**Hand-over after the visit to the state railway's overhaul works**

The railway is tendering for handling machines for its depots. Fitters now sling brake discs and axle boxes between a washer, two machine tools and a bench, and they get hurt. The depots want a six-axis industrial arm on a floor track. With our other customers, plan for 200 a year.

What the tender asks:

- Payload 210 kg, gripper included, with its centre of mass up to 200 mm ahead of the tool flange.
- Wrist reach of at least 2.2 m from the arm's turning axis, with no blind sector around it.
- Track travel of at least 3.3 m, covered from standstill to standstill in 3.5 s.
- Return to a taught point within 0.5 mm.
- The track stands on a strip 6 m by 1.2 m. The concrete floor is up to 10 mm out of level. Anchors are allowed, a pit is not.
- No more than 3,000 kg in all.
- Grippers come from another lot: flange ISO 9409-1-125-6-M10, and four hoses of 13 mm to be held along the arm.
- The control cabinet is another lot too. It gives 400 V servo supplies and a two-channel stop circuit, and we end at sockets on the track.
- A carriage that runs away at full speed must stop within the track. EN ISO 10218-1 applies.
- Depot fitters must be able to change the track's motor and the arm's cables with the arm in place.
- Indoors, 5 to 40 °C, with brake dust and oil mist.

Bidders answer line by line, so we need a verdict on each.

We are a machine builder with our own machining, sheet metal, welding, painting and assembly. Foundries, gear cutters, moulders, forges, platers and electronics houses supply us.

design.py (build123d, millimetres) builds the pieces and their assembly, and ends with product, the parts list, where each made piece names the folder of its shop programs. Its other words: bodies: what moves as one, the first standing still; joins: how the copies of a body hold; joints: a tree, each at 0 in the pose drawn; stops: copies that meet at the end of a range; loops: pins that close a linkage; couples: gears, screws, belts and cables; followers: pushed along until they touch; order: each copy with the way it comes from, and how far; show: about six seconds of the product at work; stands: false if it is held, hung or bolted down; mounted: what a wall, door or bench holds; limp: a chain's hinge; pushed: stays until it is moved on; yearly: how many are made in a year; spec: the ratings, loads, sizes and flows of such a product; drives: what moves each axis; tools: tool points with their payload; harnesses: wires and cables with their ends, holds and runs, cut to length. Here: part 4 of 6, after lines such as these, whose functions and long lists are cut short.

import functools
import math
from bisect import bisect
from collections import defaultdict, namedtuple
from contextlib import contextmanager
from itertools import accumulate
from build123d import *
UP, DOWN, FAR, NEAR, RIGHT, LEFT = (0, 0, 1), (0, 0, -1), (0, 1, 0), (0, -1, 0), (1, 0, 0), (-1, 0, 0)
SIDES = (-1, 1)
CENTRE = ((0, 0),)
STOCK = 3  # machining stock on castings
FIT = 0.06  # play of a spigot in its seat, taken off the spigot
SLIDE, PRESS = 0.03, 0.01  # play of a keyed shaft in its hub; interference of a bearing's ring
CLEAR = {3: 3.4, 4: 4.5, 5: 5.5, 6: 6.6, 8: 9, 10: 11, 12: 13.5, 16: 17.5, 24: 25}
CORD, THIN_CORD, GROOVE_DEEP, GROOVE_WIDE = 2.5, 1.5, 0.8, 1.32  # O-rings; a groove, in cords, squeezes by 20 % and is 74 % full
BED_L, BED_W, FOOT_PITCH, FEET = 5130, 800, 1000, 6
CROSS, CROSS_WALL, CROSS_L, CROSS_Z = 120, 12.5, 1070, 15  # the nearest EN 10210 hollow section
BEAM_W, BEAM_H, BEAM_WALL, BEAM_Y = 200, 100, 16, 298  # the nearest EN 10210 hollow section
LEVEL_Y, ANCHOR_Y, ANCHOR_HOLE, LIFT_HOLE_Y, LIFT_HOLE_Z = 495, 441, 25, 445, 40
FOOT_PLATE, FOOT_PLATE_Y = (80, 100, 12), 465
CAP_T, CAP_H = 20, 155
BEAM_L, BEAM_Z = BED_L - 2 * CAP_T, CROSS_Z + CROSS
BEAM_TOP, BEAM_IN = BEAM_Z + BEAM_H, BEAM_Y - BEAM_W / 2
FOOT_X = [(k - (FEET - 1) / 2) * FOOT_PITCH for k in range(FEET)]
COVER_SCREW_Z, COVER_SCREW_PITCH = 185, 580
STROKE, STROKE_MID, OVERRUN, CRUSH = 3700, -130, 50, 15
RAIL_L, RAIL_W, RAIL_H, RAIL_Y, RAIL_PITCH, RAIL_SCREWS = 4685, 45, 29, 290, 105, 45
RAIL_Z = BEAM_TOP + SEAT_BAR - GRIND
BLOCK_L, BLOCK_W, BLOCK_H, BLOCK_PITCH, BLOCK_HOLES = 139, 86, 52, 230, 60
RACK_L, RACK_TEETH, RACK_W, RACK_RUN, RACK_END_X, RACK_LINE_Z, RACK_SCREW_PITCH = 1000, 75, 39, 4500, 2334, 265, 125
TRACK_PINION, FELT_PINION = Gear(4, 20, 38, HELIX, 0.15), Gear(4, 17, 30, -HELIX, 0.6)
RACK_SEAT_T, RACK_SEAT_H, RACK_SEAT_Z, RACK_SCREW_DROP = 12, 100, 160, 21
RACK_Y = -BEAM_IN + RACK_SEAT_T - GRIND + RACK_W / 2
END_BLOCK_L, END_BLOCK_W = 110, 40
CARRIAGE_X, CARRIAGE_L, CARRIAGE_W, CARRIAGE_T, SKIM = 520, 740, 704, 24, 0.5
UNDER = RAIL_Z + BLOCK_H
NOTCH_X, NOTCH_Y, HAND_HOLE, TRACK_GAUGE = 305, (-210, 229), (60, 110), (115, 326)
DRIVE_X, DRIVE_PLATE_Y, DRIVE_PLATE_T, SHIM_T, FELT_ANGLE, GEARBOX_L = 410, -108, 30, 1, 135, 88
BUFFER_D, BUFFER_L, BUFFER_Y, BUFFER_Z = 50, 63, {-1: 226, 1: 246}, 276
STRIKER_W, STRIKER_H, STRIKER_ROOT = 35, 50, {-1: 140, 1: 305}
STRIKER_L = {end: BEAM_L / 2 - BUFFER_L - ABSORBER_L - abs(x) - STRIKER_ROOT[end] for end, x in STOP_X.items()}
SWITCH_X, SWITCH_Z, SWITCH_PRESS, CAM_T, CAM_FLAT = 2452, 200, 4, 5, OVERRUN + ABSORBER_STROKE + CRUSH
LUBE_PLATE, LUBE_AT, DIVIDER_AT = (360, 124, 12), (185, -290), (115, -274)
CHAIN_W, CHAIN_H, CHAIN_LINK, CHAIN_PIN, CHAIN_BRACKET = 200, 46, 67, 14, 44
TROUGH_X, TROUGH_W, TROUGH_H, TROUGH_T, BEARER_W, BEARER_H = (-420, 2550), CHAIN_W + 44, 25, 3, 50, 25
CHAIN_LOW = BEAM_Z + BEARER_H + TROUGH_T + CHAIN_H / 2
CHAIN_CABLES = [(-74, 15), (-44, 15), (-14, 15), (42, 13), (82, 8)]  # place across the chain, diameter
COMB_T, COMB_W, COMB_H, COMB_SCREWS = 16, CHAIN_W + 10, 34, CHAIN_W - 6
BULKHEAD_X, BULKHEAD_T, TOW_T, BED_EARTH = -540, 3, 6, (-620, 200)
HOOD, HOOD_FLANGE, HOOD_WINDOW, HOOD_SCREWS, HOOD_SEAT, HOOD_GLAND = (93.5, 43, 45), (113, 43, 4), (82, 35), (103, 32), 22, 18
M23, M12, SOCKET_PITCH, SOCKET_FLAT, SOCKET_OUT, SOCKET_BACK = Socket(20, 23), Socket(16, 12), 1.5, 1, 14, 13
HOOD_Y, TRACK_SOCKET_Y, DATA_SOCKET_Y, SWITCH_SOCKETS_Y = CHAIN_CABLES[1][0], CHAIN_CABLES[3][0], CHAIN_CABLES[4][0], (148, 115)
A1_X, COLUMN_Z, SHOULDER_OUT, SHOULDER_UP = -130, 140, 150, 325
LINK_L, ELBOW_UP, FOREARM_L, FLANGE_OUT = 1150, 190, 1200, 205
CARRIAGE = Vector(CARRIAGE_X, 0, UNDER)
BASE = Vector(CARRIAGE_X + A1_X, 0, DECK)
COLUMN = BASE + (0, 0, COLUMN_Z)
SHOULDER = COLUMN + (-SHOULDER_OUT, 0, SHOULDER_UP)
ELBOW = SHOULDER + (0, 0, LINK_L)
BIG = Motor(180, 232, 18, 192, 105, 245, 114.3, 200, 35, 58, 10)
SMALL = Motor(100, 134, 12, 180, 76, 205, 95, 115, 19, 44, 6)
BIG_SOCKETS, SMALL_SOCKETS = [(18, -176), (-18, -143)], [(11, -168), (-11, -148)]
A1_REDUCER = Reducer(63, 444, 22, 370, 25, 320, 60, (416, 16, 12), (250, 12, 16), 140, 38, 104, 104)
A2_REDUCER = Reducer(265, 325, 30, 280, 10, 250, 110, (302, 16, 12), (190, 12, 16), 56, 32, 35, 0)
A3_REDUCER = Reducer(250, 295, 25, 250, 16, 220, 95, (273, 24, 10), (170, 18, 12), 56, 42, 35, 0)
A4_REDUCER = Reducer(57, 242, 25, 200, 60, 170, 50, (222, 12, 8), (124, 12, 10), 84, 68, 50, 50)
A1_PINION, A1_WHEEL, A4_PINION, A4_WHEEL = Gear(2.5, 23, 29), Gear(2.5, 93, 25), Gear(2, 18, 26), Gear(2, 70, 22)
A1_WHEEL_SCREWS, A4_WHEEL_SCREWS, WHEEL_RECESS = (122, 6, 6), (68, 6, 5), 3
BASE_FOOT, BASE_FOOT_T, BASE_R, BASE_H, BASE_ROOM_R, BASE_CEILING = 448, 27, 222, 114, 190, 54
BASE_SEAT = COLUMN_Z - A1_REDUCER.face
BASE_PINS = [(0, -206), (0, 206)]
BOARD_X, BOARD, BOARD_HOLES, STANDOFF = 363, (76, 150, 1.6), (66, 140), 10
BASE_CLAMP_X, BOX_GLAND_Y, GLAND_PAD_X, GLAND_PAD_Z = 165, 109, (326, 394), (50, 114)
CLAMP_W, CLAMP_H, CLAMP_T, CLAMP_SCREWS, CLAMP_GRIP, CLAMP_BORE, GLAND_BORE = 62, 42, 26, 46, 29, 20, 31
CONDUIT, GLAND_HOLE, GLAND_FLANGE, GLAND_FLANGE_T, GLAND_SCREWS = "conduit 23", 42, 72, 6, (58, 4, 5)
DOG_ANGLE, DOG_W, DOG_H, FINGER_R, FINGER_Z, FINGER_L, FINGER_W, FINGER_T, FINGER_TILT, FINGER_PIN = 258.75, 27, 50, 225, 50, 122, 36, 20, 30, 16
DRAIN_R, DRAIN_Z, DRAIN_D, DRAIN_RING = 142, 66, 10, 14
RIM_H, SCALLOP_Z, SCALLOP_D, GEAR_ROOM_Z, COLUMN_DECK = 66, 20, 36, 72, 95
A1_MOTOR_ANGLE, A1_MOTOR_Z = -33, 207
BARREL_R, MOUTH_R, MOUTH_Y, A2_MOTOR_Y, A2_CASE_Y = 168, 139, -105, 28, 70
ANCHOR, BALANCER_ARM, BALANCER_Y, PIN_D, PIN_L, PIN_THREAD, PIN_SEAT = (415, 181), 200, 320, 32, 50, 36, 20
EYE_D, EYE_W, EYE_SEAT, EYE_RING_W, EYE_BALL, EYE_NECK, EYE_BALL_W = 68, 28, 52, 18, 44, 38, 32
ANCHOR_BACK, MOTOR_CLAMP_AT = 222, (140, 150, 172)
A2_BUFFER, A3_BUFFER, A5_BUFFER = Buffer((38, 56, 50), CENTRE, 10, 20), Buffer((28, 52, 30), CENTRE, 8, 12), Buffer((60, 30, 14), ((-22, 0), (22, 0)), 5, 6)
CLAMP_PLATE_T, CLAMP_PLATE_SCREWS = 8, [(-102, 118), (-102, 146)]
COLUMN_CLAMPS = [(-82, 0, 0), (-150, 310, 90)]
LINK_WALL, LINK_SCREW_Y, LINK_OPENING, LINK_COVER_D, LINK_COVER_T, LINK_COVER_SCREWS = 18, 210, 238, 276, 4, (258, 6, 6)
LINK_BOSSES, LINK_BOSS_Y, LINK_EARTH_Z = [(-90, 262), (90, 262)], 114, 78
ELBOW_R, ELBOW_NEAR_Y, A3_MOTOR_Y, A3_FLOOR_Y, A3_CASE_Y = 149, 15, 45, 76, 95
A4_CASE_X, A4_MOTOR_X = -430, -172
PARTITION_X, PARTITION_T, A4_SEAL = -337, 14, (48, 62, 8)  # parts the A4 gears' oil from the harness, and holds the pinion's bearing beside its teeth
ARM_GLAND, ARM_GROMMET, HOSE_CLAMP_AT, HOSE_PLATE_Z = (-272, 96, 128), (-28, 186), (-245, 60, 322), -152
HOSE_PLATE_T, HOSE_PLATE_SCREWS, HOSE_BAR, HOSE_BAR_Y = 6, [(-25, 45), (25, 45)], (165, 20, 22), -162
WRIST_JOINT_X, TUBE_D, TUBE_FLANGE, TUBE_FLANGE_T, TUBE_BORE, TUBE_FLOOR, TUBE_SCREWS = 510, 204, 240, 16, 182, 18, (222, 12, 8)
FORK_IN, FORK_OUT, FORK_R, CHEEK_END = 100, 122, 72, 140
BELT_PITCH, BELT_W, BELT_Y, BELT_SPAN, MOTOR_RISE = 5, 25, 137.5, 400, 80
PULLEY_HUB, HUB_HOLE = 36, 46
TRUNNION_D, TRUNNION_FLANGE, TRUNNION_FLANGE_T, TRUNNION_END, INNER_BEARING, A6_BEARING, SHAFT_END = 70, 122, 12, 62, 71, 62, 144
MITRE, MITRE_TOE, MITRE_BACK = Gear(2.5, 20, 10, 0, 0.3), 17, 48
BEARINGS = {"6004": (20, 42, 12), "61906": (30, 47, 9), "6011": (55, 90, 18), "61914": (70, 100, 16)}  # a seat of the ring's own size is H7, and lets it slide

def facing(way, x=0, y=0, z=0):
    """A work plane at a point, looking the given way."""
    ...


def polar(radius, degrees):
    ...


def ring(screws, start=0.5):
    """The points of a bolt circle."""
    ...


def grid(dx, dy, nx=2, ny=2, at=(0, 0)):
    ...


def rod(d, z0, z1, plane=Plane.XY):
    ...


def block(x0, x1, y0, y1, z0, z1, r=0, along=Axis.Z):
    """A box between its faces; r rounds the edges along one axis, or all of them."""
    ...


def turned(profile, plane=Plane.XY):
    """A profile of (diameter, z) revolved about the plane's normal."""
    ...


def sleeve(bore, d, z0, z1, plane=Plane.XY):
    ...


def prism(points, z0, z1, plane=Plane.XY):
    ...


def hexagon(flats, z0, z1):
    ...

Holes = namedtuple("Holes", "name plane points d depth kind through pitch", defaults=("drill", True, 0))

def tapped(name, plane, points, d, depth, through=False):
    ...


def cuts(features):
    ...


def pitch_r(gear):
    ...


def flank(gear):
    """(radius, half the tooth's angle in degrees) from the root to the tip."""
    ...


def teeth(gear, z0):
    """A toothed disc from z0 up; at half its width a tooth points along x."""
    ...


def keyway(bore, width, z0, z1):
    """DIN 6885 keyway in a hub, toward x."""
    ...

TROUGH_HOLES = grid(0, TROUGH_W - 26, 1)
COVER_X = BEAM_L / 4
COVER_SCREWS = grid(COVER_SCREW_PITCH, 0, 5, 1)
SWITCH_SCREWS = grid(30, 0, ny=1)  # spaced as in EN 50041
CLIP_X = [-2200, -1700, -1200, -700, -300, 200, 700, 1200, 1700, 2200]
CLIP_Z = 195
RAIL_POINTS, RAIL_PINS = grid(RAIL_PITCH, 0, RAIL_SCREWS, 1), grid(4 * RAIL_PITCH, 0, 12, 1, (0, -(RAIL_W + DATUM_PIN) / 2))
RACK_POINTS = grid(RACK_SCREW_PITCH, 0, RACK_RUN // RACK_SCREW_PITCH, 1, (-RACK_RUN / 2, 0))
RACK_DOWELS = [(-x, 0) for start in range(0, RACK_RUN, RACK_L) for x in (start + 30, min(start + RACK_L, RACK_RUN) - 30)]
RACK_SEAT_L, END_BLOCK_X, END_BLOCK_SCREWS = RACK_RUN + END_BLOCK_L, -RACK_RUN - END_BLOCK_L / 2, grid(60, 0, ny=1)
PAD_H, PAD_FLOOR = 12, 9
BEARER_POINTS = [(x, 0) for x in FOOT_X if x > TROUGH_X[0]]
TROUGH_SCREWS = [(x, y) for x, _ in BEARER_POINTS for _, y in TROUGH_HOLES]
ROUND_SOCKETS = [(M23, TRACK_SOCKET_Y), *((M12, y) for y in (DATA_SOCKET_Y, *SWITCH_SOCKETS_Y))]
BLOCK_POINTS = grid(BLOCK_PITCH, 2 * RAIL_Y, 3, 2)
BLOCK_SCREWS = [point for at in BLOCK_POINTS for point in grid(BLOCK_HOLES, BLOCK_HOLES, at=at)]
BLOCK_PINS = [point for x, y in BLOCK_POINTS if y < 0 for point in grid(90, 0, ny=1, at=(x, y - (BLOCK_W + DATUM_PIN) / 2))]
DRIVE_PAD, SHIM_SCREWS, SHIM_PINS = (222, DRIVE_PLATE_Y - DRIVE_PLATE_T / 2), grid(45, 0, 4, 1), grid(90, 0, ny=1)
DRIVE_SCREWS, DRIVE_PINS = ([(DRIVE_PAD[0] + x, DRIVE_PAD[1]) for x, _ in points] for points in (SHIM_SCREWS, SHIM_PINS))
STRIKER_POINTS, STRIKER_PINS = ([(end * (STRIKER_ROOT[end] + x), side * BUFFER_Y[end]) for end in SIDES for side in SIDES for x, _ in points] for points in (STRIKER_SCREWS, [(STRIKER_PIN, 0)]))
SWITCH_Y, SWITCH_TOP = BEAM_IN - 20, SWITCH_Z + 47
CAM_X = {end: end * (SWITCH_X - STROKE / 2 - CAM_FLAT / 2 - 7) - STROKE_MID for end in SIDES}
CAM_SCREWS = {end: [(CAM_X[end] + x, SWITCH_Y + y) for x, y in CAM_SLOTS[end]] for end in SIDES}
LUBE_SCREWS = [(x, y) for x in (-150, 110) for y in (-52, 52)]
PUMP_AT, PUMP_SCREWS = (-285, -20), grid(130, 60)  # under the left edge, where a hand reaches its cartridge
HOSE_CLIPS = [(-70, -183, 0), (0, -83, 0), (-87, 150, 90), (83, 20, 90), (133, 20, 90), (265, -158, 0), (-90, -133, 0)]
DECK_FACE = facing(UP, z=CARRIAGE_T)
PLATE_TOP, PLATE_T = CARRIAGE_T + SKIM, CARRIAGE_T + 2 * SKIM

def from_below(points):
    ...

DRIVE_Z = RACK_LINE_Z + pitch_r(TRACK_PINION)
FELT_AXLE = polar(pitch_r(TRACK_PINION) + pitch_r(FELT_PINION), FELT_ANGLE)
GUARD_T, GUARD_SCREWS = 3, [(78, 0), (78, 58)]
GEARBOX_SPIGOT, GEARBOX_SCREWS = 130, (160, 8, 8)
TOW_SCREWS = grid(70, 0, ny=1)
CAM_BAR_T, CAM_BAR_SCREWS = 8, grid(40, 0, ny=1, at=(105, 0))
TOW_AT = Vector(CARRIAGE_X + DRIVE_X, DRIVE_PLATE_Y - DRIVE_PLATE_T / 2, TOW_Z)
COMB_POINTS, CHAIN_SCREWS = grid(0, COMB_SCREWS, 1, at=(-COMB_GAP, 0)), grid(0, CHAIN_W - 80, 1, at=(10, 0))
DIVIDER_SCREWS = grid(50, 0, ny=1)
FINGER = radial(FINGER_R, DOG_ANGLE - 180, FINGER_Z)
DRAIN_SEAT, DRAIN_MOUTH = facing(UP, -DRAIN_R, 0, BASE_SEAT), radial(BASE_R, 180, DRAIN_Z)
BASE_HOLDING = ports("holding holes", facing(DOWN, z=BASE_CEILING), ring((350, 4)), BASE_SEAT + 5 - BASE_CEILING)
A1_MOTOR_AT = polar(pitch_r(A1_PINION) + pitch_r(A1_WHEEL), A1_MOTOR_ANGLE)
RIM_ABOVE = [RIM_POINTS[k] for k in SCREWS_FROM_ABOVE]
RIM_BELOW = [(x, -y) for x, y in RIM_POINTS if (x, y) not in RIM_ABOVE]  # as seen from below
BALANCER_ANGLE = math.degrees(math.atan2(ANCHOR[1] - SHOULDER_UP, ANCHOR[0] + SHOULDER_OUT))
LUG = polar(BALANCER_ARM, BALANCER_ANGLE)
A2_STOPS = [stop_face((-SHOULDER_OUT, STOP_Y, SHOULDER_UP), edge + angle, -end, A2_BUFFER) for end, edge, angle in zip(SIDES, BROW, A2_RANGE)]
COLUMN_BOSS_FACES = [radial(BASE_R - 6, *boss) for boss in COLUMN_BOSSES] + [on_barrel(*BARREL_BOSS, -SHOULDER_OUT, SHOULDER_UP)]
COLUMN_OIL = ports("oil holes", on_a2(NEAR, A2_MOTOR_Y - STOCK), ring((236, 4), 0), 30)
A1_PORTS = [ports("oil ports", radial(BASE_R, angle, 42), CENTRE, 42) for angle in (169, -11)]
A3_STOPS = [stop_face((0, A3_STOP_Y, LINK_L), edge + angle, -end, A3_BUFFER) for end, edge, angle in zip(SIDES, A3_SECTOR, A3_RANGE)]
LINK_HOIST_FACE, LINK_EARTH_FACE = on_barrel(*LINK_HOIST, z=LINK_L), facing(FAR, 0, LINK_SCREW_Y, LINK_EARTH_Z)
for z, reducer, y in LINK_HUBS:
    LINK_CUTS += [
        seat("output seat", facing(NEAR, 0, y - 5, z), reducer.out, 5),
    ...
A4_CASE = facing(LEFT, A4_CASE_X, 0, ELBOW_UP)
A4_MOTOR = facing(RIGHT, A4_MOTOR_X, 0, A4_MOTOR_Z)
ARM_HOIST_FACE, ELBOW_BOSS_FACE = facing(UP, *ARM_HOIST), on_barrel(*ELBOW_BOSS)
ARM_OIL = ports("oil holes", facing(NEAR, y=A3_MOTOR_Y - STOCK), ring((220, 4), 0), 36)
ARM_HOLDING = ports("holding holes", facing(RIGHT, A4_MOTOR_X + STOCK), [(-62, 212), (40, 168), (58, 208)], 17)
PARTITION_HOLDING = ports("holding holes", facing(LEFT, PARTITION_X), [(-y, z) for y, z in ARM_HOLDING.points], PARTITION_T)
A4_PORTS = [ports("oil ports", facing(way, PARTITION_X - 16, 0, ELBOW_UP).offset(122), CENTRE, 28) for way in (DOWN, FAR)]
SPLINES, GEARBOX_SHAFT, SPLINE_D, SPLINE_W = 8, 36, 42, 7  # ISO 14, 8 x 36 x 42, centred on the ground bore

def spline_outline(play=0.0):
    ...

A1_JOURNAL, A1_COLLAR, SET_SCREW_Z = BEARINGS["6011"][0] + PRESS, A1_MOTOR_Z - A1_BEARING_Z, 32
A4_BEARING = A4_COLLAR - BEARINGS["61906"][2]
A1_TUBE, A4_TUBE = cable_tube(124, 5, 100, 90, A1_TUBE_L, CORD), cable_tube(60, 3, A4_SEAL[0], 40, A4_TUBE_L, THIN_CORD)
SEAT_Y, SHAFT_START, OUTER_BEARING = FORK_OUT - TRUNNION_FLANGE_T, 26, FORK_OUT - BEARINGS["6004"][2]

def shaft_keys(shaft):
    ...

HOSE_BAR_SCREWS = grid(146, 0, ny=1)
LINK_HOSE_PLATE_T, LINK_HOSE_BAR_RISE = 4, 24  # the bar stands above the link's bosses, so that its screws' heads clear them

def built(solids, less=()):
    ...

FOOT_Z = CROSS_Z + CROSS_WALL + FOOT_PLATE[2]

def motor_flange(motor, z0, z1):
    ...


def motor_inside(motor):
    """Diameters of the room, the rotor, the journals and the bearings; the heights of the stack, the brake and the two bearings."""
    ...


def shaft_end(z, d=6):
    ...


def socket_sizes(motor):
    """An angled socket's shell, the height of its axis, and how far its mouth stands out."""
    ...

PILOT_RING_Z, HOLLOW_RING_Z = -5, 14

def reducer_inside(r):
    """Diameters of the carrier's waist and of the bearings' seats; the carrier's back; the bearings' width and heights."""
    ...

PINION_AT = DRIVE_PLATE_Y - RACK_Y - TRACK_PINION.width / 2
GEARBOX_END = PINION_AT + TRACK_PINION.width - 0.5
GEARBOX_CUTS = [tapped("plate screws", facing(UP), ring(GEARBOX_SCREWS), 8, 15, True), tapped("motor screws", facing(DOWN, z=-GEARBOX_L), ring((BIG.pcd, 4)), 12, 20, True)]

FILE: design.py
def make_gearbox_case():
    solids = [rod(GEARBOX_SPIGOT - FIT, 0, 28), rod(179, -15, 0), rod(142, -GEARBOX_L + 20, -15), motor_flange(BIG, -GEARBOX_L, 20 - GEARBOX_L)]
    room = turned([(0, -GEARBOX_L), (BIG.spigot, -GEARBOX_L), (BIG.spigot, 4 - GEARBOX_L), (56.1, 4 - GEARBOX_L), (56.1, -38.05), (64.1, -38.05), (64.1, -26), (112.1, -26), (112.1, 20.05), (55.1, 20.05), (55.1, 28), (0, 28)])
    return built(solids, [room, *cuts(GEARBOX_CUTS)])


def make_gearbox_output():
    return built([rod(112, -25.95, 20), rod(55, 20, PINION_AT), rod(GEARBOX_SHAFT - PRESS, PINION_AT, GEARBOX_END), prism(spline_outline(SLIDE), PINION_AT, GEARBOX_END)], cuts(shaft_end(GEARBOX_END, 8)))


def make_gearbox_input():
    return built([sleeve(BIG.shaft, 56, 10 - GEARBOX_L, -26.05), sleeve(50, 64, -38, -26.05)], [keyway(BIG.shaft, BIG.key, -GEARBOX_L, 0)])


FELT_AT = DRIVE_PLATE_Y - RACK_Y - FELT_PINION.width / 2
FELT_END, FELT_INLET = FELT_AT + FELT_PINION.width + 3.2, facing(NEAR, 0, -11, DRIVE_PLATE_T + 6)


def make_felt_axle():
    return built([rod(10, 0, DRIVE_PLATE_T), hexagon(22, DRIVE_PLATE_T, FELT_AT - 0.2), rod(12, FELT_AT - 1, FELT_END), rod(24, FELT_END - 3, FELT_END)], [rod(2.5, -8, 0, FELT_INLET)])


def make_felt_pinion():
    return built([teeth(FELT_PINION, FELT_AT)], [rod(12.1, 0, 100)])


def pulley_r(count):
    return count * BELT_PITCH / (2 * math.pi)


def make_pulley(count, hub):
    """HTD 5M, drawn with z = 0 on the wrist's middle plane; its hub reaches back to z = hub."""
    r, z0, z1, step = pulley_r(count) - 0.57, BELT_Y - BELT_W / 2 - 0.3, BELT_Y + BELT_W / 2 + 0.3, 360 / count
    grooves = [polar(r - depth, (k + at) * step) for k in range(count) for at, depth in ((-0.33, 0), (-0.2, 2.1), (0.2, 2.1), (0.33, 0))]
    return built([prism(grooves, z0, z1), rod(2 * r + 7, z0 - 1, z0), rod(2 * r + 7, z1, z1 + 1), rod(PULLEY_HUB if hub < FORK_OUT else 27, hub, z0)], [rod(19, hub, z1), rod(30, SHAFT_END + 0.5, z1 + 1), keyway(19, 6, hub, z1)])


def make_belt(pulleys):  # drawn without its teeth
    def loop(more):
        a, b = (pulley_r(count) + more for count in pulleys)
        turn = math.degrees(math.acos((a - b) / BELT_SPAN))
        (ax, ay), (bx, by) = polar(a, turn), polar(b, turn)
        return Wire([Edge.make_three_point_arc((ax, ay), (-a, 0), (ax, -ay)), Edge.make_line((ax, -ay), (BELT_SPAN + bx, -by)),
                     Edge.make_three_point_arc((BELT_SPAN + bx, -by), (BELT_SPAN + b, 0), (BELT_SPAN + bx, by)), Edge.make_line((BELT_SPAN + bx, by), (ax, ay))])

    return built([Pos(Z=-BELT_W / 2) * Solid.extrude(Face(loop(1.17), [loop(-0.57)]), (0, 0, BELT_W))])


def make_mitre_gear():  # its curved teeth are drawn straight
    """Its cone's apex is the origin."""
    r, m = pitch_r(MITRE), MITRE.module
    cone = r * math.sqrt(2)
    side = [(math.tan(math.pi / 4 + math.atan((radius - cone) / cone)), half * math.sqrt(2)) for radius, half in flank(MITRE._replace(teeth=MITRE.teeth * math.sqrt(2)))]
    tooth = [(slope, -half) for slope, half in side] + side[::-1]
    outlines = [Wire.make_polygon([(*polar(slope * z, half + 360 * k / MITRE.teeth), z) for k in range(MITRE.teeth) for slope, half in tooth]) for z in (MITRE_TOE - 2, r + 2 * m)]
    blank = turned([(0, SHAFT_START - 0.5), (26, SHAFT_START - 0.5), (26, 22), (30, 22), (43, 15.5), (2 * r + 7, r - 3.5), (2 * r - 8, r + 4), (0, r + 4)])
    return built([Solid.make_loft(outlines, ruled=True) & blank, rod(40, r + 3, MITRE_BACK)], [rod(19, 0, MITRE_BACK), keyway(19, 6, 0, MITRE_BACK)])


# The balancer lies along x, from its anchor's eye.
BALANCER_L = math.hypot(ANCHOR[0] + SHOULDER_OUT, ANCHOR[1] - SHOULDER_UP) - BALANCER_ARM
PISTON, BALANCER_STROKE = (54, 72), 260  # 220 are used when A2 meets its buffer, and 240 when that is crushed


def eye_bore(plane=Plane.XY):
    """The bearing's outer ring is pressed in against a shoulder."""
    half, tight = EYE_W / 2, EYE_SEAT - 2 * PRESS
    return turned([(0, -half), (EYE_SEAT - 4, -half), (EYE_SEAT - 4, -EYE_RING_W / 2), (tight, -EYE_RING_W / 2), (tight, half), (0, half)], plane)


def make_eye_outer_ring():
    return built([rod(EYE_SEAT, -EYE_RING_W / 2, EYE_RING_W / 2)], [Solid.make_sphere((EYE_BALL + FIT) / 2)])


def make_eye_inner_ring():
    return built([Solid.make_sphere(EYE_BALL / 2), rod(EYE_NECK, -EYE_BALL_W / 2, EYE_BALL_W / 2)], [rod(PIN_D, -EYE_BALL, EYE_BALL)])


def make_balancer_barrel():
    axis = facing(RIGHT)
    solids = [rod(EYE_D, -EYE_W / 2, EYE_W / 2), block(0, 50, -28, 28, -EYE_W / 2, EYE_W / 2), rod(100, 42, 348, axis), block(50, 86, -76, 76, 20, 110, 12, Axis.X)]
    solids += [turned([(0, 80), (60, 80), (74, 92), (74, 240), (56, 262), (0, 268)], facing(RIGHT, 0, side * 39, 82)) for side in SIDES]
    return built(solids, [eye_bore(), rod(70.1, PISTON[0] - 2, PISTON[1] + BALANCER_STROKE, axis), rod(36.1, 300, 350, axis)])


def make_balancer_rod():
    axis, eye = facing(RIGHT), facing(UP, BALANCER_L)
    neck = BALANCER_L - EYE_D / 2
    shank = turned([(0, PISTON[1]), (36, PISTON[1]), (36, neck - 8), (EYE_W - 1, neck), (EYE_W - 1, BALANCER_L), (0, BALANCER_L)], axis)
    return built([rod(70, *PISTON, axis), shank, rod(EYE_D, -EYE_W / 2, EYE_W / 2, eye)], [eye_bore(eye)])


CHEEK_SPLIT, CHEEK_IN, CHEEK_PLAY = CHAIN_W / 2 - 4, CHAIN_W / 2 - 8, 0.15


def chain_cheek(x0, x1, pivot, y0, y1):
    """A side plate of the chain that ends in a round about its pivot."""
    half = CHAIN_H / 2
    return block(x0, x1, y0, y1, -half, half) + rod(CHAIN_H, y0, y1, facing(FAR, pivot))


def both_cheeks(solids, less):
    with BuildPart() as pair:
        add(built(solids, less))
        mirror(about=Plane.XZ)
    return pair.part

def make_chain_link():
    """Its outer cheeks have their holes on the y axis; its inner cheeks carry the pins for the next link."""
    half, wide, middle = CHAIN_H / 2, CHAIN_W / 2, CHAIN_LINK / 2
    room = [rod(CHAIN_H + 0.2, 0, wide, facing(FAR, CHAIN_LINK)), block(CHAIN_LINK - half - 0.1, CHAIN_LINK, 0, wide, -half, 0)]
    outer = chain_cheek(0, CHAIN_LINK - 10.4, 0, CHEEK_SPLIT, wide) - room + block(-half, 0, CHEEK_SPLIT, wide, -12, 0)  # horn and heel end the hinge's range
    inner = chain_cheek(middle, CHAIN_LINK, CHAIN_LINK, CHEEK_IN, CHEEK_SPLIT - CHEEK_PLAY)
    lids = [block(gap, CHAIN_LINK - gap, 0, CHEEK_IN - CHEEK_PLAY, z, z + 3) for z, gap in ((-half, 0.3), (half - 3, 6.5))]
    solids = [outer, block(half + 1, CHAIN_LINK - half - 1, CHEEK_IN - 1, wide, -half, half), inner, rod(CHAIN_PIN, CHEEK_IN, wide, facing(FAR, CHAIN_LINK)), *lids]
    return both_cheeks(solids, [rod(CHAIN_PIN + CHEEK_PLAY, 0, wide, facing(FAR))])


def chain_bracket(solids, less=()):
    half, wide = CHAIN_H / 2, CHAIN_W / 2
    return both_cheeks([block(0, 19, 0, wide, -half, 4 - half), *solids], [rod(CLEAR[5], -half, 0, facing(UP, *CHAIN_SCREWS[1])), *less])


def make_fixed_bracket():
    return chain_bracket([chain_cheek(0, CHAIN_BRACKET, CHAIN_BRACKET, CHEEK_IN, CHEEK_SPLIT - CHEEK_PLAY), rod(CHAIN_PIN, CHEEK_IN, CHAIN_W / 2, facing(FAR, CHAIN_BRACKET))])


def make_towed_bracket():
    return chain_bracket([chain_cheek(0, CHAIN_BRACKET, CHAIN_BRACKET, CHEEK_SPLIT, CHAIN_W / 2)], [rod(CHAIN_PIN + CHEEK_PLAY, 0, CHAIN_W, facing(FAR, CHAIN_BRACKET))])


def make_comb():
    holes = [rod(d, -COMB_T, COMB_T, facing(RIGHT, 0, y, CHAIN_H / 2)) for y, d in CHAIN_CABLES] + [rod(CLEAR[5], 0, 40, facing(UP, *point)) for point in grid(0, COMB_SCREWS, 1)]
    return built([block(-COMB_T / 2, COMB_T / 2, -COMB_W / 2, COMB_W / 2, 0, COMB_H, 3)], holes)


def make_clamp(bore):
    holes = [turned([(0, 0), (CLEAR[6], 0), (CLEAR[6], CLAMP_GRIP), (11, CLAMP_GRIP), (11, CLAMP_H), (0, CLAMP_H)], facing(UP, *point)) for point in grid(0, CLAMP_SCREWS, 1)]
    return built([block(-CLAMP_T / 2, CLAMP_T / 2, -CLAMP_W / 2, CLAMP_W / 2, 0, CLAMP_H, 5)], [rod(bore, -CLAMP_T, CLAMP_T, facing(RIGHT, z=CLAMP_H / 2)), *holes])


HOSE_BAR_CUTS = [tapped("screws", facing(UP), HOSE_BAR_SCREWS, 6, 14, True)]


def make_hose_bar():
    long, wide, high = HOSE_BAR
    return built([block(-long / 2, long / 2, -wide / 2, wide / 2, -high, 0, 4)], [*cuts(HOSE_BAR_CUTS), *[rod(13, -wide, wide, facing(FAR, x, 0, -high / 2)) for x, _ in grid(32, 0, 4, 1)]])


def make_gland():
    """Two halves, hinged on one side and latched on the other."""
    t = GLAND_FLANGE_T
    shell = turned([(GLAND_BORE + 6, 0), (GLAND_FLANGE, 0), (GLAND_FLANGE, t), (42, t), (42, 24), (38, 28), (GLAND_BORE + 2, 28), (GLAND_BORE, 26), (GLAND_BORE, 3)])
    parting = block(-GLAND_FLANGE, GLAND_FLANGE, -0.1, 0.1, 0, 28)
    hinge, latch = rod(6, t + 2, 22, facing(UP, 22)), block(-24, -19, -6, 6, t + 2, 22, 1)
    return built([shell - parting, hinge, latch], cuts([Holes("screws", facing(UP, z=t), ring(GLAND_SCREWS), CLEAR[5], t)]))


def make_cable_gland(d, bore):
    return built([rod(d, -8, 0), hexagon(d + 4, 0, 4), rod(d, 4, 7), hexagon(d + 4, 7, 15), turned([(0, 15), (d + 3, 15), (d - 3, 20), (0, 20)])], [rod(bore, 0, 20), rod(d - 6, -8, 7)])


def make_grommet(bore, hole, wall):
    return built([turned([(bore, -wall - 3), (hole + 4, -wall - 3), (hole + 4, -wall), (hole, -wall), (hole, 0), (hole + 8, 0), (hole + 6, 3), (bore, 3)])])


CLIP_EYE = facing(RIGHT, 0, -13, 4.5)


def make_clip(bore):
    return built([block(-6, 6, -12, 7, 0, 1.5), rod(9, -6, 6, CLIP_EYE)], [rod(CLEAR[5], 0, 2), rod(bore, -6, 6, CLIP_EYE)])


def make_limit_switch():
    """Its back lies on z = 0; the roller plunger points along y."""
    holes = [rod(d, z, 38, facing(UP, *point)) for point in SWITCH_SCREWS for d, z in ((CLEAR[5], 0), (10, 30))]
    return built([block(-21, 21, -28, 22, 0, 38, 4), block(-14, 14, 22, 28, 6, 34, 3, Axis.Y)], [*holes, rod(10.05, 4, 28, facing(FAR, z=20))])


def make_switch_plunger():
    top = SWITCH_TOP - SWITCH_Z
    return built([rod(10, 10, top - 8, facing(FAR, z=20)), rod(12, 17, 23, facing(UP, 0, top - 6))])


def make_pump():
    return built([block(-75, 75, -42, 42, 0, 5, 8), block(-56, 56, -42, 42, 5, 36, 8), turned([(0, 36), (80, 36), (80, 80), (68, 86), (0, 86)])], [rod(CLEAR[6], 0, 5, facing(UP, *point)) for point in PUMP_SCREWS])


DIVIDER_CUTS = [tapped("screws", facing(UP), DIVIDER_SCREWS, 6, 16, True)]


def make_divider():
    return built([block(-40, 40, -30, 40, -42, 0, 6), block(-40, 40, 18, 40, -60, -42, 6)], cuts(DIVIDER_CUTS))


def make_standoff():
    return built([hexagon(5.5, 0, STANDOFF), rod(3, -6, 0)], [rod(3, STANDOFF - 7, STANDOFF)])


# ---------------------------------------------------------------- Every copy: its place, its body and its step in the order of assembly
# All screws go in with thread locker, the taper plugs with thread sealant, and the motors of A1 to A4 on flange sealant.

PLACES, BODIES, STEPS, SOCKETS = defaultdict(list), defaultdict(list), [[]], {}


def copies(piece, on, *places):
    """Enters copies of a piece on a body, and gives their names."""
    first = len(PLACES[piece]) + 1
    PLACES[piece] += [place.location if isinstance(place, Plane) else place for place in places]
    names = [f"{piece}-{first + k}" for k in range(len(places))]
    BODIES[on] += names
    return names


def put(names, way=UP, travel=100, **how):
    STEPS[-1].append({"put": names, **(how or {"from": list(way), "travel": travel})} if STEPS[-1] else {"put": names})
    return names


def fit(piece, on, places, way=UP, travel=100, **how):
    return put(copies(piece, on, *places), way, travel, **how)


def at(plane, points=CENTRE):
    return [plane.location * Pos(x, y) for x, y in points]


def fasten(piece, on, plane, points=CENTRE, travel=None, then=None):
    """Screws, nuts and the like, which go in against the plane's normal; then: their further way out."""
    travel = travel or int(piece.rpartition("x")[2]) + 1
    return fit(piece, on, at(plane, points), plane.z_dir, travel, **({"path": [list(plane.z_dir * travel), list(then)]} if then else {}))


def fasten_from_outside(piece, on, plane, points, travel=None):
    """A ring of screws, each brought in from the side."""
    for point in points:
        fasten(piece, on, plane, [point], travel, tuple(2 * (plane.from_local_coords(point) - plane.origin)))


def moved(origin, plane):
    return Plane(plane.origin + origin, x_dir=plane.x_dir, z_dir=plane.z_dir)


def flipped(plane):
    return Plane(plane.origin, x_dir=plane.x_dir, z_dir=-plane.z_dir)


def spun(plane, degrees):
    return Plane(plane.location * Rot(Z=degrees))


@contextmanager
def group(name, way=UP, travel=100, **how):
    """What is put together inside is built aside, and then goes on as one."""
    STEPS.append([])
    yield
    steps = STEPS.pop()
    STEPS[-1].append({"group": name, "steps": steps})
    put(["@" + name], way, travel, **how)


JOINS = []


def join(kind, these, those):
    JOINS.extend([a, b, kind] for a in these for b in those)


def servo(axis, motor, on, plane, mouth, turn=0):
    """A motor whose flange lies on the plane, with its sockets toward the plane's x; gives its rotor's frame."""
    size, kind = ("Large", "Large") if motor is BIG else ("Small", "Wrist" if on == "forearm" else "Small")
    names = copies(f"{kind} motor housing", on, plane) + copies(f"{size} motor rotor", f"{axis} rotor", spun(plane, turn))
    for piece in ("stator", "brake", "resolver"):
        names += copies(f"{size} motor {piece}", on, plane)
    names += copies(f"{size} motor bearing", on, *(plane.offset(z) for z in motor_inside(motor)[-1]))
    _, high, out = socket_sizes(motor)
    for use, (y, z) in zip(("power", "resolver"), BIG_SOCKETS if motor is BIG else SMALL_SOCKETS):
        base = Plane(plane.from_local_coords((motor.frame / 2, y, z)), x_dir=mouth, z_dir=plane.x_dir)
        names += copies(f"{size} motor socket", on, base)
        SOCKETS[axis, use] = (names[-1], base.from_local_coords((out, 0, high)), base.x_dir)
    put(names, -plane.z_dir, 260 if kind == "Wrist" else 200)
    return spun(plane, turn)


def reducer(name, r, plane, case, carrier, drive, turn=0):
    """A reducer whose case, carrier and input go with these three bodies, and the O-ring on its pilot."""
    names = copies(f"{name} reducer case", case, plane) + copies(f"{name} reducer seal", case, plane) + copies(f"{name} reducer carrier", carrier, plane)
    names += copies(f"{name} reducer bearing", case, *(plane.offset(z) for z in reducer_inside(r)[-1]))
    with group(f"reducer of {drive}", plane.z_dir, 120):
        put(names + copies(f"{name} reducer input", drive, spun(plane, turn)))
        fit(f"O-ring {r.pilot - CORD * (1 + GROOVE_DEEP):g}x{CORD}", case, [plane.offset(PILOT_RING_Z)], in_place="opened")  # it is stretched into its groove


def tube_ring(on, plane, tube, cord):
    """The O-ring in the step of a cable tube that stands on the plane."""
    step, floor = tube.outside[2]
    fit(f"O-ring {round(step + 0.5)}x{cord}", on, [plane.offset(floor / 2)], plane.z_dir, 180)


def bearing(name, plane, outer, inner, way, travel):
    """A ball bearing that stands on the plane; gives its outer and its inner ring."""
    rings = copies(f"Bearing {name} outer ring", outer, plane), copies(f"Bearing {name} inner ring", inner, plane)
    put(rings[0] + rings[1], way, travel)
    return rings


def buffers(piece, on, origin, planes, buffer, screw):
    for plane in planes:
        fasten(piece, on, moved(origin, plane), travel=25)
        fasten(screw, on, moved(origin, plane).offset(buffer.grip), buffer.screws)


def end_screw(on, plane, then=None):
    fasten("Washer 6x24", on, plane, travel=12, then=then)
    fasten("Screw M6x12", on, plane.offset(2), travel=24, then=then)


def plugs(on, origin, holes, sunk=0):
    fasten("Oil plug", on, moved(origin, holes.plane).offset(-sunk), holes.points, 10 + sunk)


# The bed
CROSS_TUBES = fit("Cross tube", "bed", [Pos(x, 0, CROSS_Z) for x in FOOT_X])
NEAR_BEAM, FAR_BEAM = (fit(name, "bed", [Pos(0, side * BEAM_Y, BEAM_Z)]) for side, name in zip(SIDES, ("Near beam", "Far beam")))
join("weld", CROSS_TUBES, NEAR_BEAM + FAR_BEAM)  # MAG fillets, as are all the bed's seams
for side, beam_copy in zip(SIDES, (NEAR_BEAM, FAR_BEAM)):
    for x, tube in zip(FOOT_X, CROSS_TUBES):
        join("weld", fit("Foot plate", "bed", [Pos(x, side * FOOT_PLATE_Y, CROSS_Z + CROSS_WALL) * Rot(Z=90 - 90 * side)], (0, side, 0), 150), [tube])
    join("weld", fit("Rail seat", "bed", [Pos(STROKE_MID, side * RAIL_Y, BEAM_TOP)]), beam_copy)
    for end, cap in zip(SIDES, ("End cap", "Buffer cap")):
        join("weld", fit(cap, "bed", [facing((side, 0, 0), end * (BED_L - CAP_T) / 2, side * BEAM_Y, BEAM_Z + CAP_H / 2).offset(-CAP_T / 2)], (end, 0, 0)), beam_copy)
RACK_SEAT = fit("Rack seat", "bed", [Pos(RACK_END_X - RACK_SEAT_L / 2, -BEAM_IN, RACK_SEAT_Z)], FAR)
join("weld", RACK_SEAT, NEAR_BEAM)

LEVEL_POINTS, ANCHOR_POINTS, FOOT_FACE = grid(FOOT_PITCH, 2 * LEVEL_Y, FEET), grid(FOOT_PITCH, 2 * ANCHOR_Y, FEET), facing(UP, z=FOOT_Z)
fasten("Lock nut M20", "bed", FOOT_FACE, LEVEL_POINTS, 30)
fasten("Bolt M20x50", "bed", facing(UP, z=PAD_FLOOR + 50), LEVEL_POINTS)
PADS = fit("Levelling pad", "bed", at(Plane.XY, LEVEL_POINTS), DOWN, 20)  # the bed is lowered onto them
ANCHORS = fasten("Anchor", "bed", Plane.XY, ANCHOR_POINTS, 50)

join("press", fasten("Dowel 8x24", "bed", facing(UP, STROKE_MID, -RAIL_Y, BEAM_TOP), RAIL_PINS), ["Rail seat-1"])
for side in SIDES:
    row = [(x, y) for x, y in ANCHOR_POINTS if y * side > 0]
    fasten("Anchor washer", "bed", FOOT_FACE, row, 42, (0, side * 200, 100))
    fasten("Anchor nut", "bed", FOOT_FACE.offset(3), row, 39, (0, side * 200, 100))
    fit("Rail", "bed", [Pos(STROKE_MID, side * RAIL_Y, RAIL_Z)])
    fasten("Screw M12x30", "bed", facing(UP, STROKE_MID, side * RAIL_Y, RAIL_Z + RAIL_H - 17), RAIL_POINTS)
RACK_BACK = facing(FAR, RACK_END_X, RACK_Y - RACK_W / 2, RACK_LINE_Z - RACK_SCREW_DROP)
fit("Rack", "bed", [Pos(RACK_END_X, RACK_Y, RACK_LINE_Z)], FAR)
fasten("Screw M10x40", "bed", RACK_BACK.offset(RACK_W - 10), RACK_POINTS, 52, (0, 0, 150))
join("press", fasten("Dowel 8x24", "bed", RACK_BACK.offset(-10), RACK_DOWELS, 52), RACK_SEAT)
fasten("Rack end block", "bed", RACK_BACK, [(END_BLOCK_X, 0)], 60)
fasten("Screw M10x50", "bed", moved((END_BLOCK_X, END_BLOCK_W, 0), RACK_BACK), END_BLOCK_SCREWS)
for x, y in BLOCK_POINTS:  # the blocks slide on over the rails' right ends
    fit("Guide block", "carriage", [Pos(CARRIAGE_X + x, y, RAIL_Z)], path=[[STROKE_MID + (RAIL_L + BLOCK_L + 2) / 2 - CARRIAGE_X - x, 0, 0], [0, 0, 100]])

SWITCHES, STRIKERS = ("left switch", "right switch"), ("Short striker", "Striker")
for end in SIDES:
    fasten("Track buffer", "bed", facing((-end, 0, 0), end * BEAM_L / 2, 0, BUFFER_Z), grid(-2 * end * BUFFER_Y[end], 0, ny=1), 20)
    switch_face = facing(NEAR, end * SWITCH_X, BEAM_IN, SWITCH_Z)
    put(copies("Limit switch", "bed", switch_face) + copies("Switch plunger", SWITCHES[end > 0], switch_face), UP, 150)
    fasten("Screw M5x40", "bed", switch_face.offset(30), SWITCH_SCREWS, 52, (0, 0, 150))
    fit("Left dust cover" if end < 0 else "Right dust cover", "bed", [Pos(end * COVER_X, -BED_W / 2, 0)], UP, 260)
    fit("Far dust cover", "bed", [Pos(end * COVER_X, BED_W / 2, 0) * Rot(Z=180)], FAR)
    for side in SIDES:
        fasten("Button screw M6x12", "bed", facing((0, side, 0), end * COVER_X, side * BED_W / 2, COVER_SCREW_Z), COVER_SCREWS)
fasten("Screw M8x16", "bed", facing(NEAR, y=BEAM_IN), [BED_EARTH])  # takes the earth lead from the cabinet
CLIP_FACE, CLIP_POINTS = facing(NEAR, 0, BEAM_IN, CLIP_Z), [(x, 0) for x in CLIP_X]
fasten("Cable clip", "bed", CLIP_FACE, CLIP_POINTS, 20)
fasten("Screw M5x10", "bed", CLIP_FACE.offset(1.5), CLIP_POINTS)
TROUGH_FLOOR = facing(UP, z=CHAIN_LOW - CHAIN_H / 2)
fit("Trough bearer", "bed", at(facing(UP, z=BEAM_Z), BEARER_POINTS))
fit("Trough", "bed", [TROUGH_FLOOR.offset(-TROUGH_T)])
fasten("Screw M6x40", "bed", TROUGH_FLOOR, TROUGH_SCREWS)
BULKHEAD, COUPLING = facing(LEFT, BULKHEAD_X - BULKHEAD_T, 0, CHAIN_LOW), facing(RIGHT, BULKHEAD_X, HOOD_Y, CHAIN_LOW)
SOCKET_PIECES = {TRACK_SOCKET_Y: "Panel socket", DATA_SOCKET_Y: "Data socket", **dict.fromkeys(SWITCH_SOCKETS_Y, "Signal socket")}
with group("socket plate"):
    fit("Socket plate", "bed", [Pos(FOOT_X[2], 0, BEAM_Z)])
    inlet = flipped(COUPLING).offset(BULKHEAD_T)
    fasten("Motor socket", "bed", inlet, travel=30)  # its rim and levers seal and latch the cabinet's motor cable
    fasten("Motor coupling", "bed", COUPLING, travel=30)
    fasten("Screw M4x14", "bed", inlet.offset(HOOD_FLANGE[2]), grid(*HOOD_SCREWS))
    for socket, y in ROUND_SOCKETS:
        fasten(SOCKET_PIECES[y], "bed", BULKHEAD, [(-y, 0)], 20)
fasten("Button screw M6x12", "bed", facing(UP, FOOT_X[2], 0, BEAM_Z + BULKHEAD_T), TROUGH_HOLES)
BACKSHELLS = {y: fasten("Power backshell" if socket is M23 else "Signal backshell", "bed", facing(RIGHT, BULKHEAD_X, y, CHAIN_LOW), travel=15, then=(0, 0, 150))[0] for socket, y in ROUND_SOCKETS}

# The carriage and its drive
DRIVE = facing(NEAR, CARRIAGE_X + DRIVE_X, DRIVE_PLATE_Y, DRIVE_Z)
FELT = Plane(DRIVE.location * Pos(FELT_AXLE))
PINION_TURN = math.degrees((RACK_END_X - DRIVE.origin.X) / pitch_r(TRACK_PINION)) % 360 - 90  # a tooth stands in a gap of the rack
FELT_TURN = FELT_ANGLE + 180 + (180 + (FELT_ANGLE - PINION_TURN) * TRACK_PINION.teeth) / FELT_PINION.teeth


def sunk_screws(piece, points, d):
    fasten(piece, "carriage", moved(CARRIAGE, DECK_FACE).offset(-d - 1), points)


def switch_cam(end):
    fit("Switch cam", "carriage", [Pos(CARRIAGE + (CAM_X[end], SWITCH_Y, 0))], DOWN)
    fasten("Screw M6x12", "carriage", facing(DOWN, *CARRIAGE).offset(CAM_T), from_below(CAM_SCREWS[end]))


with group("carriage", UP, 300):
    fit("Carriage", "carriage", [Pos(CARRIAGE)])
    join("press", fasten("Dowel 12x32", "carriage", facing(UP, *BASE).offset(-20), BASE_PINS), ["Carriage-1"])
    underside = facing(DOWN, *CARRIAGE)
    join("press", fasten("Dowel 12x32", "carriage", underside.offset(-16), from_below(STRIKER_PINS)), ["Carriage-1"])
    join("press", fasten("Dowel 8x24", "carriage", underside.offset(-14), from_below(BLOCK_PINS)), ["Carriage-1"])
    for end, piece in zip(SIDES, STRIKERS):
        for side in SIDES:
            root = Plane(CARRIAGE + (end * STRIKER_ROOT[end], side * BUFFER_Y[end], 0), x_dir=(end, 0, 0), z_dir=UP)
            with group(f"striker {len(PLACES['Shock absorber']) + 1}", DOWN):
                fit(piece, "carriage", [root])
                fasten("Shock absorber", "carriage", facing((end, 0, 0), *root.from_local_coords((STRIKER_L[end], 0, BUFFER_Z - UNDER))), travel=30)
    sunk_screws("Screw M10x25", STRIKER_POINTS, 10)
    switch_cam(-1)
    pump_face = moved(CARRIAGE, facing(DOWN, *PUMP_AT, -SKIM))
    fasten("Grease pump", "carriage", pump_face, travel=100)
    fasten("Screw M6x16", "carriage", pump_face.offset(5), PUMP_SCREWS)
    clip_faces = [spun(moved(CARRIAGE, facing(DOWN, x, y, -SKIM)), turn) for x, y, turn in HOSE_CLIPS]
    fit("Hose clip", "carriage", clip_faces, DOWN, 20)
    fit("Screw M5x10", "carriage", [face.offset(1.5) for face in clip_faces], DOWN, 11)
sunk_screws("Screw M10x25", BLOCK_SCREWS, 10)
# The drive goes in and out through the notch with the carriage on its rails and the arm on it; its screws and pull dowels are reached from the deck.
# With these out, the carriage is pushed off the drive to change the shim, or the drive is tipped off the rack and hoisted out to change the motor.
with group("track drive", turn={"at": list(CARRIAGE + (NOTCH_X, 0, -30)), "axis": NEAR, "angle": 6}, path=[[200, 0, 0], [0, 0, 300]]):
    fit("Drive plate", "carriage", [DRIVE])
    pinion = spun(DRIVE, PINION_TURN)
    put(copies("Gearbox case", "carriage", DRIVE) + copies("Gearbox output", "track pinion", pinion) + copies("Gearbox input", "track rotor", spun(DRIVE, 90)), FAR)
    fasten("Screw M8x35", "carriage", DRIVE.offset(DRIVE_PLATE_T - 9), ring(GEARBOX_SCREWS))
    servo("track", BIG, "carriage", spun(DRIVE.offset(-GEARBOX_L), 90), LEFT)
    fasten("Screw M12x35", "carriage", flipped(DRIVE.offset(-GEARBOX_L - BIG.flange)), ring((BIG.pcd, 4)))
    fasten("Track pinion", "track pinion", pinion.offset(PINION_AT), travel=50)
    fasten("Washer 8x50", "track pinion", pinion.offset(PINION_AT + TRACK_PINION.width), travel=20)
    fasten("Screw M8x20", "track pinion", pinion.offset(PINION_AT + TRACK_PINION.width + 4))
    with group("felt pinion", NEAR, 90):
        put(copies("Felt axle", "carriage", FELT) + copies("Felt pinion", "felt pinion", spun(FELT, FELT_TURN)))
    fit("Drive shim", "carriage", [Pos(CARRIAGE + (*DRIVE_PAD, -SHIM_T))])
    fit("Tow bracket", "carriage", [Pos(TOW_AT)])
    fasten("Button screw M6x12", "carriage", facing(UP, *TOW_AT).offset(TOW_T), TOW_SCREWS)
sunk_screws("Screw M12x35", DRIVE_SCREWS, 12)
join("press", fasten("Pull dowel 12x40", "carriage", facing(UP, *CARRIAGE).offset(-17), DRIVE_PINS, 45), ["Carriage-1"])
with group("right cam", UP, 150):
    fit("Cam bar", "carriage", [root])
    switch_cam(1)
fasten("Screw M6x16", "carriage", root.offset(CAM_BAR_T), CAM_BAR_SCREWS)
LUBE_FACE, DIVIDER_TOP = (moved(CARRIAGE, facing(UP, *point, PLATE_TOP)) for point in (LUBE_AT, DIVIDER_AT))
with group("divider", UP, 100):
    fit("Lubrication plate", "carriage", [LUBE_FACE])
    fit("Grease divider", "carriage", [DIVIDER_TOP], DOWN)
    fasten("Button screw M6x25", "carriage", DIVIDER_TOP.offset(LUBE_PLATE[2]), DIVIDER_SCREWS)
fasten("Button screw M6x25", "carriage", LUBE_FACE.offset(LUBE_PLATE[2]), LUBE_SCREWS)
fit("Pinion guard", "carriage", [DRIVE], UP, 160)
fasten("Button screw M6x12", "carriage", DRIVE.offset(DRIVE_PLATE_T + GUARD_T), GUARD_SCREWS)


def build_column():
    joint = facing(DOWN, *COLUMN)
    column = fit("Column", "column", [Pos(COLUMN)])
    plugs("column", COLUMN, COLUMN_OIL)
    for port in A1_PORTS:
        plugs("column", COLUMN, port, 1)
    join("press", fasten("A1 tube seal", "column", joint.offset(-GEAR_ROOM_Z - 12), travel=100), column)
    with group("A1 gear", DOWN, 150):
        reducer("A1", A1_REDUCER, joint, "column", "carriage", "A1 wheel", -A1_MOTOR_ANGLE)
        hub = flipped(spun(joint, -A1_MOTOR_ANGLE).offset(-A1_REDUCER.hub_back))
        fit("A1 wheel", "A1 wheel", [hub])
        fasten("Screw M6x25", "A1 wheel", hub.offset(A1_WHEEL.width - WHEEL_RECESS - 7), ring(A1_WHEEL_SCREWS))
    fasten("Screw M12x40", "column", flipped(joint).offset(SCALLOP_Z), RIM_ABOVE)
    fasten("Screw M12x30", "column", joint.offset(A1_REDUCER.thick - 12), RIM_BELOW)
    with group("A1 tube", DOWN, 180):
        output = facing(UP, *BASE).offset(BASE_SEAT)
        fit("A1 cable tube", "carriage", [output])
        tube_ring("carriage", output, A1_TUBE, CORD)
    with group("base", DOWN, 150):
        fit("Base", "carriage", [Pos(BASE)])
        fasten(f"O-ring {DRAIN_RING}x{CORD}", "carriage", moved(BASE, DRAIN_SEAT).offset(-GROOVE_DEEP * CORD / 2), travel=50)
        fasten("Drain plug", "carriage", moved(BASE, DRAIN_MOUTH).offset(-2), travel=15)
    plugs("carriage", BASE, BASE_HOLDING)
    fasten("Screw M16x50", "carriage", moved(BASE, facing(DOWN, z=BASE_CEILING + 2)), ring(A1_REDUCER.out_screws))
    join("glue", fit("Tunnel seal", "carriage", [Pos(BASE)], path=[[-90, 0, 0], [0, 0, -80]]), ["Base-1"])
    ceiling = moved(BASE, facing(DOWN, BASE_CLAMP_X, 0, BASE_CEILING))
    fasten("Harness clamp", "carriage", ceiling, travel=70)
    fasten("Screw M6x40", "carriage", ceiling.offset(CLAMP_GRIP), grid(0, CLAMP_SCREWS, 1))
    deck = moved(COLUMN, facing(UP, z=COLUMN_DECK + CLAMP_PLATE_T))
    with group("column clamps", FAR, 300):
        fit("Clamp plate", "column", [deck.offset(-CLAMP_PLATE_T)])
        for piece, (x, y, turn) in zip(("Harness clamp", "Link harness clamp"), COLUMN_CLAMPS):
            foot = spun(moved((x, y, 0), deck), turn)
            fit(piece, "column", [foot])
            fasten("Screw M6x35", "column", foot.offset(CLAMP_GRIP), grid(0, CLAMP_SCREWS, 1))
    fasten("Screw M8x16", "column", deck, CLAMP_PLATE_SCREWS)
    pad = moved(COLUMN, facing(UP, *MOTOR_CLAMP_AT))
    fit("Motor lead clamp", "column", [pad])
    fasten("Screw M6x40", "column", pad.offset(CLAMP_GRIP), grid(0, CLAMP_SCREWS, 1))
    buffers("A2 buffer", "column", COLUMN, A2_STOPS, A2_BUFFER, "Screw M10x35")
    for plane in COLUMN_BOSS_FACES:
        fasten("Button screw M6x10", "column", moved(COLUMN, plane))
    fasten("Washer M16", "carriage", moved(BASE, FINGER).offset(-3.2), travel=40)
    fasten("Stop finger", "stop finger", Plane(Pos(BASE) * FINGER.location * Rot(Z=FINGER_TILT)), travel=40)
    fasten("Finger screw", "carriage", moved(BASE, FINGER).offset(FINGER_T + 0.5), travel=50)
    flange = moved(COLUMN, facing(DOWN, *A1_MOTOR_AT, A1_MOTOR_Z))
    with group("A1 motor", UP, 400):
        shaft = servo("A1", BIG, "column", flange, FAR, -A1_MOTOR_ANGLE)
        with group("A1 pinion", DOWN, 70):
            pinion = fit("A1 pinion", "A1 rotor", [shaft])
            _, inner = bearing("6011", shaft.offset(A1_COLLAR - BEARINGS["6011"][2]), "column", "A1 rotor", UP, 120)
        join("press", inner, pinion)
        fasten("Set screw M8x10", "A1 rotor", Plane(shaft.location * facing(LEFT, -BIG.shaft / 2 - 10, 0, SET_SCREW_Z).location))
    fasten("Screw M12x35", "column", flipped(flange.offset(-BIG.flange)), ring((BIG.pcd, 4)))


def main_axis(axis, r, origin, case_y, motor_y, case, carrier, screw, sockets, mouth):
    """Reducer and motor of A2 or A3, in line along y."""
    joint = facing(FAR, *origin).offset(case_y)
    reducer(axis, r, joint, case, carrier, f"{axis} rotor", sockets)
    fasten(screw, case, joint.offset(r.thick), ring(r.case_screws))
    flange = facing(FAR, *origin).offset(motor_y)
    servo(axis, BIG, case, spun(flange, sockets), mouth)
    fasten("Screw M12x30" if axis == "A2" else "Screw M12x35", case, flipped(flange.offset(-BIG.flange)), ring((BIG.pcd, 4)))


BALANCER = spun(moved(COLUMN, facing(FAR, ANCHOR[0], BALANCER_Y, ANCHOR[1])), 180 - BALANCER_ANGLE)
BALANCER_PIN = SHOULDER + (LUG[0], BALANCER_Y, LUG[1])


def build_link():
    main_axis("A2", A2_REDUCER, SHOULDER, A2_CASE_Y, A2_MOTOR_Y, "column", "link", "Screw M12x50", 90, FAR)
    fit("Link arm", "link", [Pos(SHOULDER)], FAR, 300)
    fasten("Screw M16x55", "link", facing(FAR, *SHOULDER).offset(LINK_SCREW_Y), ring(A2_REDUCER.out_screws))
    buffers("A3 buffer", "link", SHOULDER, A3_STOPS, A3_BUFFER, "Screw M8x25")
    holder = moved(SHOULDER, facing(NEAR, 0, LINK_BOSS_Y, LINK_BOSSES[0][1]))
    with group("link hose holder", NEAR, 60):
        fit("Link hose plate", "link", [holder])
        fit("Hose bar", "link", at(flipped(holder.offset(LINK_HOSE_PLATE_T)), [(0, -LINK_HOSE_BAR_RISE)]), NEAR)
        fasten("Button screw M6x12", "link", flipped(holder), [(x, -LINK_HOSE_BAR_RISE) for x, _ in HOSE_BAR_SCREWS])
    fasten("Button screw M6x12", "link", holder.offset(LINK_HOSE_PLATE_T), [(x, 0) for x, _ in LINK_BOSSES])
    fasten("Screw M6x12", "link", moved(SHOULDER, LINK_EARTH_FACE))  # takes the link's earth lead
    eyes = {"column": facing(FAR, *BALANCER.origin), "link": facing(FAR, *BALANCER_PIN)}
    with group("balancer", FAR, 250):
        ends = put(copies("Balancer barrel", "balancer barrel", BALANCER) + copies("Balancer rod", "balancer rod", BALANCER))
        for end, swings_with, (on, eye) in zip(ends, ("balancer barrel", "balancer rod"), eyes.items()):
            outer = copies("Eye bearing outer ring", swings_with, eye)
            put(outer + copies("Eye bearing inner ring", on, eye), FAR, 40)
            join("press", outer, [end])
    for on, eye in eyes.items():
        fasten("Pivot bolt", on, eye.offset(EYE_BALL_W / 2), travel=100)

def build_forearm():
    housing = fit("Arm housing", "arm", [Pos(ELBOW)])
    for holes in (ARM_OIL, ARM_HOLDING, PARTITION_HOLDING):
        plugs("arm", ELBOW, holes)
    for port in A4_PORTS:
        plugs("arm", ELBOW, port, 5)
    join("press", fasten("A4 tube seal", "arm", moved(ELBOW, facing(LEFT, PARTITION_X + A4_SEAL[2] + 1, 0, ELBOW_UP)), travel=120), housing)
    join("snap", fasten("Arm grommet", "arm", moved(ELBOW, facing(RIGHT, A4_MOTOR_X + STOCK, *ARM_GROMMET)), travel=30), housing)
    main_axis("A3", A3_REDUCER, ELBOW, A3_CASE_Y, A3_MOTOR_Y, "arm", "link", "Screw M10x45", 180, (0, *polar(1, 70)))
    joint = moved(ELBOW, A4_CASE)
    with group("A4 gear", LEFT, 150):
        reducer("A4", A4_REDUCER, joint, "arm", "forearm", "A4 wheel", 90)
        hub = flipped(spun(joint, 90).offset(-A4_REDUCER.hub_back))
        fasten("A4 wheel", "A4 wheel", hub, travel=40)
        fasten("Screw M5x25", "A4 wheel", hub.offset(A4_WHEEL.width - WHEEL_RECESS - 7), ring(A4_WHEEL_SCREWS))
    fasten("Screw M8x40", "arm", joint.offset(A4_REDUCER.thick), ring(A4_REDUCER.case_screws))
    flange = Plane(ELBOW + A4_MOTOR.origin, x_dir=DOWN, z_dir=LEFT)
    with group("A4 motor", RIGHT, 220):
        shaft = servo("A4", SMALL, "arm", flange, LEFT, 180 / A4_PINION.teeth)
        with group("A4 pinion", LEFT, 50):
            pinion = fit("A4 pinion shaft", "A4 rotor", [shaft])
            _, inner = bearing("61906", shaft.offset(A4_BEARING), "arm", "A4 rotor", RIGHT, 160)
        fasten("Set screw M5x5", "A4 rotor", Plane(shaft.location * facing(LEFT, -SMALL.shaft / 2 - 5, 0, SET_SCREW_Z).location))
    join("press", inner, pinion)
    fasten("Screw M8x25", "arm", flipped(flange.offset(-SMALL.flange)), ring((SMALL.pcd, 4)))
    output = joint.offset(A4_REDUCER.face)
    with group("A4 tube", LEFT, 170):
        fit("A4 cable tube", "forearm", [flipped(output)])
        tube_ring("forearm", flipped(output), A4_TUBE, THIN_CORD)
    fit("Forearm tube", "forearm", [output], LEFT)
    fasten("Washer 10x25", "forearm", output.offset(TUBE_FLOOR), ring(A4_REDUCER.out_screws), 20)
    fasten("Screw M10x40", "forearm", output.offset(TUBE_FLOOR + 4), ring(A4_REDUCER.out_screws))
    pad = moved(ELBOW, facing(UP, *HOSE_CLAMP_AT))
    fit("Harness clamp", "arm", [pad])
    fasten("Screw M6x40", "arm", pad.offset(CLAMP_GRIP), grid(0, CLAMP_SCREWS, 1))
    fasten("Button screw M6x10", "arm", moved(ELBOW, ELBOW_BOSS_FACE))
    under = moved(ELBOW, facing(UP, z=HOSE_PLATE_Z - HOSE_PLATE_T))
    with group("hose holder", DOWN, 60):
        fit("Hose plate", "arm", [under])
        fit("Hose bar", "arm", at(under, [(0, HOSE_BAR_Y)]), DOWN)
        fasten("Button screw M6x12", "arm", under.offset(HOSE_PLATE_T), [(x, HOSE_BAR_Y) for x, _ in HOSE_BAR_SCREWS])
    fasten("Screw M8x20", "arm", flipped(under), [(x, -y) for x, y in HOSE_PLATE_SCREWS])


def keys(on, plane, shaft):
    fit("Key", on, [plane.offset(z) for z in shaft_keys(shaft)], plane.x_dir, 12)
